**Hand-over after the customer visit: tool-free rack stud**

The customer fits out data-centre racks. Cage nuts and screws cost them time and skinned fingers, and dropped metal near live equipment. They want a reusable, tool-free dual mounting stud. One set holds one ear of a 1U device, and a device takes two sets.

**Volume and price:** 500,000 sets a year, at a factory cost of no more than 0.50 dollars a set.

**Fits into**
- EIA-310 rails, 1.5 to 3.2 mm thick. Each 44.45 mm unit has three square holes, 15.875 mm apart and 9.2 to 9.89 mm wide.
- Device ears up to 3 mm thick, with 7 mm high slots for M6, 31.75 mm apart.

**Room**
- Stay inside one unit's 44.45 mm, since the next unit may carry a set too.
- Behind the rail: 18 mm wide and 25 mm deep.
- In front of the rail: 30 mm, ear included.

**Loads**
- Devices up to 20 kg on two sets, with the centre of mass up to 150 mm behind the ears.
- Some technicians will tighten with a PZ2 or flat screwdriver or a 10 mm socket. It must bear 1 N m.

**Use**
- Fitted and removed by hand without tools or moving neighbouring devices, with no more than 20 N of finger force.
- It stays in the rail while a device is swapped from the front aisle. A 20 N knock on one bare stud must not dislodge it.
- Nothing in it may conduct.
- Years of service indoors, in rack air up to 40 °C.

**Our shop:** stamping, turning, spring winding, injection moulding, milling, drilling and assembly. The moulds take slides but have no unscrewing cores. Die casting, plating, rubber parts and standard fasteners come from suppliers.

**Design reasoning**

**What 20 kg does to one ear**

The device weighs 196 N, so each set carries 98 N downwards. The overhang matters more: the rear of the device sinks, the top of the ear presses back and the bottom pulls away. The ear will lie on the latch and tip about it, 21.4 mm above the lower stud, so that stud is pulled with 196 × 150 / (2 × 21.4) = about 690 N. Tightening adds to this. I estimate 840 N with both nuts at 1 N m.

**The middle hole is free for the latch**

The ear's slots line up with the outer holes of the unit, so the studs go there. One body with both studs keeps their spacing and cannot turn.

The latch could sit beside each stud. In a 9.2 mm hole, a 6 mm stud leaves 1.6 mm a side. An arm 1 mm thick then has room for a lip of only 0.6 mm. The middle hole takes a toe 2.9 mm long, so the latch goes there.

The body enters from behind. A flat bridge, 43 mm long, bears on the back of the rail, and a nut on each stud clamps the ear from the front.

**Plastic for everything**

Nothing may conduct, which rules out metal studs, threaded inserts and a steel latch spring. The price also speaks against extra pieces. Both kinds of piece in the present model are PA6-GF30, because an unfilled plastic would creep more under a standing clamp load at 40 °C. The price of that stiffness is a small working strain, which I hold near 1.2%.

**Getting 5 mm of travel into 25 mm of depth**

For a 2.9 mm toe to lap the rail at the largest hole, with some spring force left, and still pass the smallest, I allow about 5.1 mm of travel. A straight arm 1.3 mm thick would need √(1.5 × 1.3 × 5.1 / 0.012) = 29 mm of length. That is more than the 25 mm behind the rail and the 2 mm through it.

I fold the strip into a U instead. About 44 mm of strip then reaches only 21.4 mm behind the rail, and the bend and legs share the strain. The technician pinches the two legs. A horn stops the free leg after about 14.5 degrees.

- At rest the hooks span 14 mm.
- Squeezed, they span 8.8 mm and pass a 9.2 mm hole.
- The toe also swings forward, until its rear face is at least 3.5 mm from the bridge. It clears a 3.2 mm rail.

On release the toe slides out over the rail's face until its shank meets the edge of the hole or, on a thick rail, until it wedges on the face. Its rear face leans 9 degrees, so that on a thick rail it bears with its tip.

**A fixed hook that gives way**

The second hook is a finger with a square lip that laps the lower edge of the hole by 0.35 mm on rails up to 2.2 mm thick. On thicker rails the lip rests in the hole and the toe holds alone. It reaches 2.7 mm forward of the bridge. On a 1.5 mm rail the ear lies on the 0.7 mm toe, 2.2 mm forward, so it pushes this hook back by 0.5 mm. The finger therefore hangs on a web 0.8 mm thick that can bend.

The loop stands separately, on an arch between the bridge's two side beams. A 1 mm gap keeps the pinch out of the web. If the hook is pushed too far, its tail lands on the loop's leg.

**Seats for the weight**

A square base at the root of each stud sits on the lower edge of its hole. It is 1.4 mm high, so it stays below the face of a 1.5 mm rail and the ear never lands on it. If one base takes the whole 98 N on about 7 mm² of flat, the pressure is 14 MPa.

Along the rail the base measures 8.7 mm. The lip lifts the body 0.35 mm on its way in, and a 9.2 mm hole then still leaves 0.15 mm. Upside down, the studs would sit 0.5 mm low, so a raised arrow marks the top.

The bridge is 15 mm wide in the middle. Its 10.2 mm window lets the latch through and leaves two 2.4 mm beams, which are 3 mm deep where the arch stands on them.

**Studs and nuts**

M6 × 1 suits the ear's slots. At the 4.7 mm thread root, 690 N gives 690 / 17.3 = 40 MPa and 840 N gives 48 MPa, against about 110 MPa of strength. If the clamp relaxes, the weight bends the studs. That adds about 14 MPa if they share it and 28 MPa if one takes it all.

The lead angle is 3.4 degrees, so friction locks the thread. The stud ends 17.9 mm forward of the bridge. With a 3.2 mm rail, the toe and a 3 mm ear, 11 mm of it remains for the nut.

The nut is 21 mm long, which gives fingers a barrel to turn. Its 11.8 mm collar bridges the slot and clears the nut of the next unit, 12.7 mm away. A 10 mm hexagon and a cross recess with a slot take the three tools.

**Making half a million sets**

The body is one injection moulding. The mould parts through both stud axes, so its halves form the threads, loop and hooks with 0.5 degree of draft. A front and a rear slide meet in the window.

The nut is moulded along its axis. We have no unscrewing cores, so its bore is moulded plain and the lathe cuts the thread. I estimate 0.07 dollars a nut for that, against 0.13 for tapping on the drill press. With two nuts a set and a 0.50 dollar limit, the lathe wins.

Only resin and bags are bought.

**Order of assembly**

At the factory, each nut is started on its stud and run nearly home. On site:
1. Take the nuts off.
2. Squeeze the loop, push the body into the rail from behind with the arrow up, and let go.
3. Hang the device on the studs; a helper or a lift bears it until all four nuts are tight.
4. Fit the lower nuts, then the upper ones, and run them up evenly.

To take the device out, let a helper or a lift bear it before the first nut is loosened. To remove the body, take the nuts off, squeeze, lift it 0.4 mm and pull it back.

**Check against the brief**

- *Inside 44.45 mm:* met. The body is 43 mm long, and the set measures 43.6 mm over the collars. In the largest holes it sits 0.35 mm low, which still leaves 0.1 mm at the bottom.
- *Behind the rail, 18 × 25 mm:* met once fitted, 15 × 21.4 mm, but missed on the way in or out: the body needs about 39 mm of depth for its studs to clear the rail. Can the customer spare that while the device is out?
- *In front, 30 mm:* met, about 25 mm with a 3 mm ear.
- *Rails and ears:* the hooks pass the smallest hole and the thickest rail. The 6 mm studs, 31.75 mm apart, pass the ear's 7 mm slots and leave about 11 mm for the nut. Holding on real rails is to be tested.
- *20 kg:* missed; the margin is too small. If one stud takes the weight, 40 + 28 = 68 MPa stands for years against 110 MPa of short-time strength, and a break drops the device. The studs must become separate pieces of a stronger plastic, such as polyarylamide with 50% glass, sized for lasting load at 40 °C; that adds cost. Their size, and a seat in the body that bears both the pull and the 1 N m, have to be worked out, and then the whole set tested under the load. The toe bears an estimated 60 to 75 MPa with the nuts at 1 N m, so the preload will relax. Greased threads could raise the worst case to about 105 MPa.
- *1 N m:* to be tested. Above about 1.3 N m the stress exceeds an estimated 0.6 of the strength.
- *20 N of finger force:* to be tested; I estimate 8 N to squeeze and 11 N to push in.
- *No tools, neighbours left in place, swap from the front:* nuts tightened by hand need no tools; one tightened with a tool may need it again. Whether a hand can fit the body between neighbours is to be tested. So is whether the body stays latched through every swap, given the weak hold below.
- *20 N on a bare stud:* missed at the worst place. I estimate a hold of 25 N in 9.5 mm holes, but 13 N in the largest hole of a 3.2 mm rail, and 9 N there with low friction. The latch can begin to yield from 9 N. On thin rails too, a 20 N knock on the lower stud can pull the fixed lip with 20 × 37.4 / 26.2 = 29 N, which bends its web at about 220 MPa against 110 MPa of strength. This hook needs a stop against being pulled forward, and rails over 2.2 mm thick need their own body, with both hooks far enough forward to lap them. The hold of both bodies has to be worked out, as has a web for the second that gives 3.7 − 2.9 = 0.8 mm when an ear presses on the hook on a 2.2 mm rail. The second body costs a mould insert.
- *Non-conductive:* met; every piece is plastic, and the separate studs will be too.
- *Years at 40 °C:* to be tested. On a 1.5 mm rail the loop stands at an estimated 1.13 to 1.25% strain under an ear, so some set is likely. The upper figure is over the 1.2% I aim for: the loop must be reshaped to stand at less, and its hold after years at 40 °C worked out.
- *0.50 dollars:* not costed. The lathe-cut thread serves it, but the separate studs add a third kind of piece, and thick rails a second body. The price of the complete set has to be worked out before release.

Trade-offs, and what they leave open:
- The ear stands 0.7 mm off the rail on the toe, so uneven tightening tilts it. On a 1.5 mm rail, tightening a lower nut alone can leave a small set in the web, which must be reshaped to spring back.
- With the nuts off, the upper base can rock almost out of its hole on a 1.5 mm rail. I don't accept that: the latch must hold the bridge closer to thin rails.
- The melt fronts meet at the arch, so the weld there needs a pull test.

**Open points**

Still missing from the model, and all needed before release:
- the stronger studs and their seats in the body
- the stop for the fixed hook, and a web that springs back
- a loop that stands at less strain and keeps the upper base in thin rails
- the body for thick rails, with its own web
- any change that the customer's answer on depth calls for

design.py (build123d, millimetres) builds the pieces and their assembly, and ends with product, the parts list, where each made piece names the folder of its shop programs. Its other words: bodies: what moves as one, the first standing still; joints: a tree, each at 0 in the pose drawn; stops: copies that meet at the end of a range; order: each copy with the way it comes from, and how far; show: about six seconds of the product at work; stands: false if it is held, hung or bolted down; mounted: what a wall, door or bench holds; comes_out: pulls right out; part_of: the larger machine; limbs: a latch, tab or flap that bends as part of its piece; carries: the load of its use; yearly: how many are made in a year; spec: the ratings, loads, sizes and flows of such a product; lead: screwed in along its way; tools: tool points with their payload.

FILE: design.py
from math import cos, radians, tan

from build123d import *


DRAFT = 0.5
UP = (Align.CENTER, Align.CENTER, Align.MIN)

# Rail to EIA-310: three square holes a unit, 9.2 to 9.9 wide, in sheet of 1.5 to 3.2
HOLE_PITCH, HOLE_LEAST = 31.75 / 2, 9.2

# Bridge: x down the rail, y = 0 on the rail's back, z = 0 on the parting plane
LENGTH, END_WIDE, MID_WIDE, CORNER_R, WINDOW_WIDE, WINDOW_R = 43, 11, 15, 0.8, 10.2, 0.5
PLATE, BEAM_DEEP, BEAM_FLAT, BEAM_END, BEAM_R = 1.2, 3, 10.5, 19.5, 10
ARROW_X, ARROW_SIDE, ARROW_WIDE, ARROW_Y = -17.5, 4.5, 5, 2.2

# Bases enter the EIA-310 square holes, stay below the face of the thinnest rail and sit on the holes' lower edges
BASE_LONG, BASE_WIDE, BASE_HIGH, BASE_R, BASE_EDGE, LEDGE = 8.7, 8.9, 1.4, 1, 0.4, 0.1
SEAT_X = HOLE_LEAST / 2
WINDOW_TOP, WINDOW_FOOT = SEAT_X + LEDGE - HOLE_PITCH, HOLE_PITCH + SEAT_X - BASE_LONG - LEDGE

# Studs pass the M6 slots of a 1U ear
THREAD, PITCH, FLANK = 6, 1, 30  # ISO 261 M6, right-handed
STUD_LONG, STUD_NECK, STUD_TIP, STUD_FILLET, STUD_SUNK = 16.5, 1.1, 0.7, 0.6, 0.1
STUD_CREST, STUD_ROOT, NUT_CREST, NUT_ROOT, ROOT_FLAT = 5.9, 4.7, 5.15, 6.05, 0.16  # ISO 965 6g and 6H
STUD_END = BASE_HIGH + STUD_LONG

# Spring loop: squeezed, its free leg swings in and forward, so that the toe passes the smallest hole in the thickest rail
STRIP = 1.3
BEND_X, BEND_Y, BEND_R = 0.5, 17.2, 4.2
FIXED_LEAN, FREE_LEAN, SQUEEZE = 0.7, 7, 14.5
HOOK_WIDE, WAIST_Y, WAIST_WIDE, BEND_WIDE = 8, 6.5, 6, 5.6
PIVOT = Vector(BEND_X, BEND_Y)

# Free hook: its flat toe slides out over the rail's face until it wedges, on the thickest rail still far enough to bear the ear
# The toe curls back, so that it bears with its tip on a thick rail too, where a 20 N push on the studs can still cam it off
TOE_X, TOE_THROAT, TOE_CURL, CURL_R, HEEL_R = -9, 2.1, 9, 0.5, 1.2
TOE, TOE_TIP, TOE_SHANK = 0.85, 0.7, 0.9

# Fixed hook: with the bases on their seats, its square lip laps the rail by LIP - FINGER_CLEAR; in rails over THROAT it rests in the hole
FINGER, FINGER_CLEAR, LIP, LIP_LAND, THROAT = 1, 0.15, 0.5, 0.1, 2.2
REACH, FINGER_X = THROAT + LIP, SEAT_X - FINGER_CLEAR - FINGER
WEB, WEB_WIDE, WEB_R = 0.8, 8.4, 0.3  # the web lets this hook give way to the ear, while the loop stays put
TAIL, GAP, WEB_GIVE = 1.5, 1, 7.5  # after WEB_GIVE degrees the finger's tail lands on the loop's leg, before the web can break

# The loop's fixed leg stands on an arch from beam to beam; a rib stiffens the leg, and a horn ends the squeeze
ARCH_LONG, ARCH_FOOT, ARCH_BACK, ARCH_WIDE, ARCH_FLAT = 3, 1.8, 6.2, 14.4, 4
ARCH_X, ARCH_Y = FINGER_X - GAP, BEAM_DEEP + GAP
RIB_WIDE, RIB_DEEP, RIB_END, HORN_Y, HORN = 3, 0.5, 17, 6.8, 1.2

# Thumb nut: z = 0 on the face that clamps; the hexagon takes a 10 mm socket
NUT_LONG, COLLAR_D, COLLAR = 21, 11.8, 2.2
HEX, HEX_END, SHOULDER, NOSE_D, NOSE_DRAFT, NOSE_R = 10, 17.8, 19.3, 8.8, 3, 0.4
FLUTE_R, FLUTE_DEEP, FLUTE_START, FLUTE_DRAFT = 1.8, 0.5, 5.8, 0.6
MARK_D, MARK_DEEP, MARK_Z = 1.6, 0.1, 6.2
BORE_DEEP, BORE_R, MOUTH_D, THREAD_TURNS = 17.2, 0.4, 6.6, 16
# Cross recess to ISO 4757, type Z size 2, with a slot for a flat blade
CROSS_D, CROSS_CORE, WING, WING_ANGLE, CORE_ANGLE = 5.3, 2.5, 1.1, 26.5, 6
SLOT, SLOT_DEEP, RECESS_DRAFT = 1.3, 1.2, 2
CROSS_DEEP, STAR_LONG, STAR_WIDE = 2.8, 3.6, 1.6

# Each nut: its copy, its stud's x, and its distance from the base in degrees of thread
AXIS_Z = MID_WIDE / 2
NUTS = {"upper nut": ("Thumb nut-1", -HOLE_PITCH, 585), "lower nut": ("Thumb nut-2", HOLE_PITCH, 490)}


def slope(angle):
    return tan(radians(angle))


def on_leg(radius, angle, y=None):
    """The point of the loop's bend at this radius and angle, or where the leg from there reaches y."""
    p = Vector(BEND_X, BEND_Y) + Vector(radius, 0).rotate(Axis.Z, angle)
    return p if y is None else Vector(p.X + (p.Y - y) * slope(angle), y)


def thread_groove(root_d, open_d):
    """One turn of the thread's groove, from its root to the diameter where it opens."""
    root, mouth = root_d / 2, open_d / 2
    half = ROOT_FLAT / 2 + abs(mouth - root) * slope(FLANK)
    with BuildPart() as groove:
        with BuildLine():
            Helix(PITCH, PITCH, root)
        with BuildSketch(Plane.XZ):
            Polygon((root, -ROOT_FLAT / 2), (mouth, -half), (mouth, half), (root, ROOT_FLAT / 2), align=None)
        sweep(is_frenet=True)
    return groove.part.rotate(Axis.Z, 90)


def threaded_stud():
    """Along z from its base. Its thread is drawn, since the mould's halves form it."""
    groove = thread_groove(STUD_ROOT, THREAD)
    with BuildPart() as stud:
        Cylinder(STUD_CREST / 2, STUD_LONG, align=UP)
        chamfer(stud.edges().sort_by(Axis.Z)[-1], STUD_TIP)
        for turn in range(int(STUD_LONG / PITCH) + 1):
            with Locations((0, 0, turn * PITCH)):
                add(groove, mode=Mode.SUBTRACT)
        with BuildSketch(Plane.XZ):  # plain neck, on which the nut stops
            with BuildLine():
                foot = JernArc((THREAD / 2, STUD_FILLET - STUD_SUNK), (0, -1), STUD_FILLET, 90)
                Polyline(foot @ 1, (0, -STUD_SUNK), (0, STUD_NECK), (THREAD / 2, STUD_NECK), foot @ 0)
            make_face()
        revolve(axis=Axis.Z)
    return stud.part


def half_base():
    with BuildPart() as base:
        with BuildSketch():
            with Locations((SEAT_X, -BASE_HIGH)):
                Rectangle(BASE_LONG, BASE_HIGH + WEB / 2, align=(Align.MAX, Align.MIN))
        extrude(amount=BASE_WIDE / 2, taper=DRAFT)
        fillet(base.edges().group_by(Axis.Z)[-1].filter_by(Axis.Y), BASE_R)
        fillet(base.faces().sort_by(Axis.Y)[0].edges().filter_by_position(Axis.Z, BASE_EDGE, BASE_WIDE), BASE_EDGE)
    return base.part


def half_loop():
    """Fixed leg, bend, free leg and its curled hook: one strip."""
    fixed, free, inner = FIXED_LEAN, 180 - FREE_LEAN, BEND_R - STRIP
    curl = on_leg(BEND_R, free, -TOE_THROAT).X - TOE_X
    throat = TOE_THROAT + curl * slope(TOE_CURL)
    with BuildPart() as loop:
        with BuildSketch():
            with BuildLine():
                Polyline(on_leg(BEND_R, fixed), on_leg(BEND_R, fixed, ARCH_Y), on_leg(inner, fixed, ARCH_Y), on_leg(inner, fixed))
                ThreePointArc(on_leg(inner, fixed), on_leg(inner, 90), on_leg(inner, free))
                step = Polyline(on_leg(inner, free), on_leg(inner, free, 0), on_leg(BEND_R - TOE_SHANK, free, 0))
                heel = FilletPolyline(step @ 1, on_leg(BEND_R - TOE_SHANK, free, -throat - TOE), (TOE_X, -TOE_THROAT - TOE_TIP), radius=HEEL_R)
                tip = Line(heel @ 1, (TOE_X, -TOE_THROAT))
                FilletPolyline(tip @ 1, on_leg(BEND_R, free, -throat), on_leg(BEND_R, free), radius=CURL_R)
                ThreePointArc(on_leg(BEND_R, free), on_leg(BEND_R, 90), on_leg(BEND_R, fixed))
            make_face()
        extrude(amount=HOOK_WIDE, dir=(0, 0, 1))
        draft(loop.faces() - loop.faces().filter_by(Plane.XY), Plane.XY, DRAFT)
        with BuildSketch(Plane.YZ):  # the strip narrows behind the beams
            front, back = -REACH - 1, BEND_Y + BEND_R + 1
            Polygon((front, 0), (back, 0), (back, BEND_WIDE / 2), (WAIST_Y, WAIST_WIDE / 2), (BEAM_DEEP, HOOK_WIDE / 2),
                    (0, HOOK_WIDE / 2), (front, HOOK_WIDE / 2 + front * slope(2 * DRAFT)), align=None)
        extrude(amount=LENGTH, both=True, mode=Mode.INTERSECT)
        with BuildSketch():  # rib and horn
            stop = PIVOT + (on_leg(inner, free, HORN_Y) - PIVOT).rotate(Axis.Z, SQUEEZE)
            middle, foot = inner + STRIP / 2, stop.Y
            rib = [(middle, foot), (middle, RIB_END), (inner, RIB_END), (inner - RIB_DEEP, foot + 2 * HORN), (inner - 2 * RIB_DEEP, foot)]
            Polygon(*[on_leg(radius, fixed, y) for radius, y in rib], align=None)
            SlotCenterPoint(((stop.X + FINGER_X) / 2, stop.Y), (stop.X + HORN / 2, stop.Y), HORN)
        extrude(amount=RIB_WIDE / 2, dir=(0, 0, 1))
    return loop.part


def half_arch():
    """Its feet stand beside the fixed hook's tail, and its crown reaches over to the leg."""
    near, far, leg = ARCH_X, ARCH_X - ARCH_LONG, FINGER_X + STRIP / 2
    with BuildPart() as arch:
        with BuildSketch():
            Polygon((far, 0), (near, 0), (near, ARCH_Y), (leg, ARCH_Y), (leg, 2 * ARCH_Y), (far, 2 * ARCH_Y), align=None)
        extrude(amount=MID_WIDE / 2, taper=DRAFT)
        with BuildSketch(Plane.YZ):
            Polygon((ARCH_Y, 0), (ARCH_BACK + HORN / 2, 0), (ARCH_BACK, WAIST_WIDE / 2), (BEAM_DEEP, ARCH_WIDE / 2), (ARCH_FOOT, ARCH_WIDE / 2),
                    (ARCH_FOOT, WINDOW_WIDE / 2), (ARCH_Y, ARCH_FLAT / 2), align=None)
        extrude(amount=LENGTH, both=True, mode=Mode.INTERSECT)
        with BuildSketch(Plane.XZ):  # the crown narrows to the leg
            Polygon((near, WINDOW_WIDE / 2), (leg, WAIST_WIDE / 2), (leg, MID_WIDE), (near, MID_WIDE), align=None)
        extrude(amount=LENGTH, both=True, mode=Mode.SUBTRACT)
    return arch.part


def half_hook():
    """The fixed hook and its web, which runs into the lower base."""
    face, tail, base = FINGER_X + FINGER, FINGER_X + TAIL, WINDOW_FOOT + LEDGE
    with BuildPart() as hook:
        with BuildSketch():
            with BuildLine():
                throat = FilletPolyline((base, -2 * WEB_R), (base, 0), (face, 0), (face, -THROAT), (face + LIP, -THROAT), radius=WEB_R)
                nose = Polyline(throat @ 1, (face + LIP, -THROAT - LIP_LAND), (face + LIP_LAND, -REACH), (FINGER_X, -REACH), (FINGER_X, BEAM_DEEP))
                FilletPolyline(nose @ 1, (tail, BEAM_DEEP), (tail, WEB), (base + WEB, WEB), (base + WEB, -2 * WEB_R), radius=WEB_R)
                Line((base + WEB, -2 * WEB_R), throat @ 0)
            make_face()
        extrude(amount=WEB_WIDE / 2, dir=(0, 0, 1))
        draft(hook.faces() - hook.faces().filter_by(Plane.XY), Plane.XY, DRAFT)
    return hook.part


def make_body():
    latch, base, stud = [half_loop(), half_arch(), half_hook()], half_base(), threaded_stud()
    stud_places = GridLocations(2 * HOLE_PITCH, 0, 2, 1).locations
    rise = (MID_WIDE - END_WIDE) / 2
    crown = ((LENGTH / 2) ** 2 + rise ** 2) / (2 * rise)
    with BuildPart() as body:
        with BuildSketch() as beam:
            half = [(LENGTH / 2, 0), (LENGTH / 2, PLATE), (BEAM_END, PLATE), (BEAM_FLAT, BEAM_DEEP)]
            Polygon(*half, *[(-x, y) for x, y in half[::-1]], align=None)
            fillet(beam.vertices().group_by(Axis.Y)[-1], BEAM_R)
        extrude(amount=MID_WIDE, taper=DRAFT)
        with BuildSketch(Plane.XZ):  # crowned edge
            with Locations((0, MID_WIDE / 2 - crown)):
                Circle(crown)
        extrude(amount=2 * BEAM_DEEP, both=True, mode=Mode.INTERSECT)
        ends = body.faces().sort_by(Axis.X)
        fillet([end.edges().sort_by(Axis.Z)[-1] for end in (ends[0], ends[-1])], CORNER_R)
        with BuildSketch(Plane.XZ):  # window
            with Locations((WINDOW_TOP, 0)):
                RectangleRounded(WINDOW_FOOT - WINDOW_TOP, WINDOW_WIDE, WINDOW_R, align=(Align.MIN, Align.CENTER))
        extrude(amount=2 * BEAM_DEEP, both=True, mode=Mode.SUBTRACT)
        with BuildSketch():  # both ends are solid behind the studs, and bevelled toward the window
            top, foot = Vector(WINDOW_TOP, PLATE), Vector(WINDOW_FOOT, WEB)
            Polygon(top, top + (WINDOW_R, 0), foot - (WINDOW_R, 0), foot, foot + (BEAM_DEEP, BEAM_DEEP), top + (-BEAM_DEEP, BEAM_DEEP), align=None)
        extrude(amount=WINDOW_WIDE / 2, mode=Mode.SUBTRACT)
        with Locations(*stud_places):
            add(base)
        add(latch)
        mirror(about=Plane.XY)
        with Locations(Plane.XZ.offset(BASE_HIGH)), Locations(*stud_places):
            add(stud)
        with BuildSketch(Plane.XZ.offset(-ARROW_Y)):  # arrow on the back: this end up
            with Locations((ARROW_X, 0)):
                Triangle(a=ARROW_WIDE, b=ARROW_SIDE, c=ARROW_SIDE, rotation=90)
        extrude(amount=ARROW_Y - PLATE / 2)
    return body.part


def driver_recess():
    with BuildPart() as recess:
        for turn in (0, 90):  # wings
            with BuildSketch():
                Rectangle(CROSS_D, WING, rotation=turn)
            extrude(amount=CROSS_DEEP, taper=RECESS_DRAFT)
        with BuildSketch():  # core
            Rectangle(CROSS_CORE, CROSS_CORE, rotation=45)
        extrude(amount=CROSS_DEEP, taper=CORE_ANGLE)
        for turn in (45, 135):  # flutes between the wings, for the ribs of the bit
            with BuildSketch():
                Polygon((STAR_LONG / 2, 0), (0, STAR_WIDE / 2), (-STAR_LONG / 2, 0), (0, -STAR_WIDE / 2), rotation=turn)
            extrude(amount=CROSS_DEEP, taper=CORE_ANGLE)
        Cone(CROSS_D / 2, CROSS_D / 2 - CROSS_DEEP * slope(WING_ANGLE), CROSS_DEEP, align=UP, mode=Mode.INTERSECT)
        with BuildSketch():  # slot
            Rectangle(COLLAR_D, SLOT)
        extrude(amount=SLOT_DEEP, taper=RECESS_DRAFT)
    return recess.part


def make_nut_blank():
    """The thumb nut as it leaves the mould."""
    recess = driver_recess()
    with BuildPart() as blank:
        with BuildSketch(Plane.XY.offset(COLLAR)):  # barrel
            RegularPolygon(HEX / 2, 6, major_radius=False)
        extrude(amount=NUT_LONG - COLLAR, taper=DRAFT)
        with BuildSketch(Plane.XZ) as outline:  # bevelled corners and nose
            corner, tip = HEX / 2 / cos(radians(30)), NOSE_D / 2 - (NUT_LONG - SHOULDER) * slope(NOSE_DRAFT)
            Polygon((0, 0), (COLLAR_D, 0), (corner, HEX_END), (NOSE_D / 2, SHOULDER), (tip, NUT_LONG), (0, NUT_LONG), align=None)
            fillet(outline.vertices().group_by(Axis.Y)[-1].sort_by(Axis.X)[-1], NOSE_R)
        revolve(axis=Axis.Z, mode=Mode.INTERSECT)
        Cone(COLLAR_D / 2, COLLAR_D / 2 - COLLAR * slope(DRAFT), COLLAR, align=UP)
        with PolarLocations(HEX / 2 + FLUTE_R - FLUTE_DEEP, 6, start_angle=30):  # flutes
            with Locations(Location((0, 0, FLUTE_START), (0, -FLUTE_DRAFT, 0))):
                Sphere(FLUTE_R, mode=Mode.SUBTRACT)
                Cylinder(FLUTE_R, NUT_LONG, align=UP, mode=Mode.SUBTRACT)
        with BuildSketch(Plane.XZ.offset(HEX / 2 - FLUTE_DEEP - MARK_DEEP)):  # round mark in one flute
            with Locations((0, MARK_Z)):
                Circle(MARK_D / 2)
        extrude(amount=FLUTE_R, mode=Mode.SUBTRACT)
        with BuildSketch(Plane.XZ) as bore:
            mouth, crest = MOUTH_D / 2, NUT_CREST / 2
            Polygon((0, 0), (mouth, 0), (crest, mouth - crest), (crest - BORE_DEEP * slope(DRAFT), BORE_DEEP), (0, BORE_DEEP), align=None)
            fillet(bore.vertices().group_by(Axis.Y)[-1].sort_by(Axis.X)[-1], BORE_R)
        revolve(axis=Axis.Z, mode=Mode.SUBTRACT)
        with Locations(Location((0, 0, NUT_LONG), (180, 0, 0))):
            add(recess, mode=Mode.SUBTRACT)
    return blank.part


def make_thumb_nut():
    blank, groove = make_nut_blank(), thread_groove(NUT_ROOT, STUD_ROOT + ROOT_FLAT)
    with BuildPart() as nut:
        add(blank)
        for turn in range(-1, THREAD_TURNS):  # ISO 261 M6
            with Locations((0, 0, turn * PITCH)):
                add(groove, rotation=(0, 0, 180), mode=Mode.SUBTRACT)
    return nut.part


if __name__ == "__main__":
    nut = make_thumb_nut()
    assembly = Compound(children=[
        Location((0, 0, AXIS_Z)) * make_body(),  # Body-1
        *[Location((x, -BASE_HIGH - PITCH * turned / 360, AXIS_Z), (90, 0, turned)) * nut for _, x, turned in NUTS.values()],  # Thumb nut
    ])

SEATED, OFF = 360 * (STUD_NECK - (MOUTH_D - THREAD) / 2) / PITCH, 360 * STUD_LONG / PITCH

product = {
    "name": "Tool-free dual rack mounting stud",
    "yearly": 500000,
    "pieces": {"Body": {"folder": "body", "material": "PA6-GF30", "finish": "black plastic",
                        "threads": [{"male": True, "d": THREAD, "pitch": PITCH, "from": [x, -BASE_HIGH - STUD_NECK, 0], "to": [x, STUD_TIP - STUD_END, 0]}
                                    for _, x, _ in NUTS.values()]},
               "Thumb nut": {"folder": "thumb_nut", "material": "PA6-GF30", "finish": "black plastic"}},
    "bodies": {"body": ["Body-1"], **{name: [copy] for name, (copy, _, _) in NUTS.items()}},
    "joints": [{"name": name, "type": "screw", "on": "body", "moves": name, "at": [x, 0, AXIS_Z], "axis": [0, -1, 0], "pitch": PITCH,
                "range": [SEATED - turned, OFF - turned], "comes_out": True} for name, (_, x, turned) in NUTS.items()],
    "stops": [*[{"joint": name, "at": SEATED - turned, "between": [copy, "Body-1"]} for name, (copy, _, turned) in NUTS.items()],
              {"joint": "latch", "at": SQUEEZE, "between": ["latch", "Body-1"]},
              {"joint": "fixed hook", "at": WEB_GIVE, "between": ["fixed hook", "Body-1"]}],
    "limbs": [{"name": "latch", "of": "Body-1", "at": PIVOT, "axis": [0, 0, 1], "range": [0, SQUEEZE],
               "box": [[TOE_X - 1, -REACH - 1, -BASE_WIDE / 2], [BEND_X - BEND_R / 2, BEND_Y + BEND_R, BASE_WIDE / 2]]},
              {"name": "fixed hook", "of": "Body-1", "at": [WINDOW_FOOT - WINDOW_R, WEB / 2, 0], "axis": [0, 0, -1], "range": [0, WEB_GIVE],
               "box": [[FINGER_X - GAP / 2, -REACH - 1, -BASE_WIDE / 2], [WINDOW_FOOT - WINDOW_R, ARCH_Y - GAP / 2, BASE_WIDE / 2]]}],
    "order": [{"put": ["Body-1"]},
              *[{"put": [copy], "from": [0, -1, 0], "travel": STUD_LONG, "lead": PITCH, "at": [x, 0, AXIS_Z]} for copy, x, _ in reversed(NUTS.values())]],
    "show": [{"move": {name: OFF - turned for name, (_, _, turned) in NUTS.items()}, "seconds": 2},
             {"move": {"latch": SQUEEZE}, "seconds": 0.7}, {"move": {"latch": 0}, "seconds": 0.5},
             {"move": {"lower nut": 0}, "seconds": 1.5}, {"move": {"upper nut": 0}, "seconds": 1.5}],
    # 20 kg on two sets; in a rack +x is down, and the ear lies on the studs just behind the nuts
    "carries": [{"on": ["Thumb nut-1", "Thumb nut-2"], "newtons": 100, "way": [1, 0, 0]}],
    "stands": False, "mounted": ["Body-1"], "part_of": "19-inch rack",
    "spec": {"size": [2 * HOLE_PITCH + COLLAR_D, 45.4, MID_WIDE], "grams": 6.5,
             "swap": {"pull": [0, 1, 0], "grip": "Body-1", "release": "latch", "tools": False, "undo": [copy for copy, _, _ in NUTS.values()]},
             "mates": [["Body-1", "rack 19 rail"], ["Body-1", "M6"]],
             "loads": [{"on": "Thumb nut-2", "newtons": 690, "way": [0, -1, 0]},  # 20 kg, centred 150 behind the ears, tips them about the toes
                       *[{"joint": name, "newton_metres": 1} for name in NUTS]]},
}
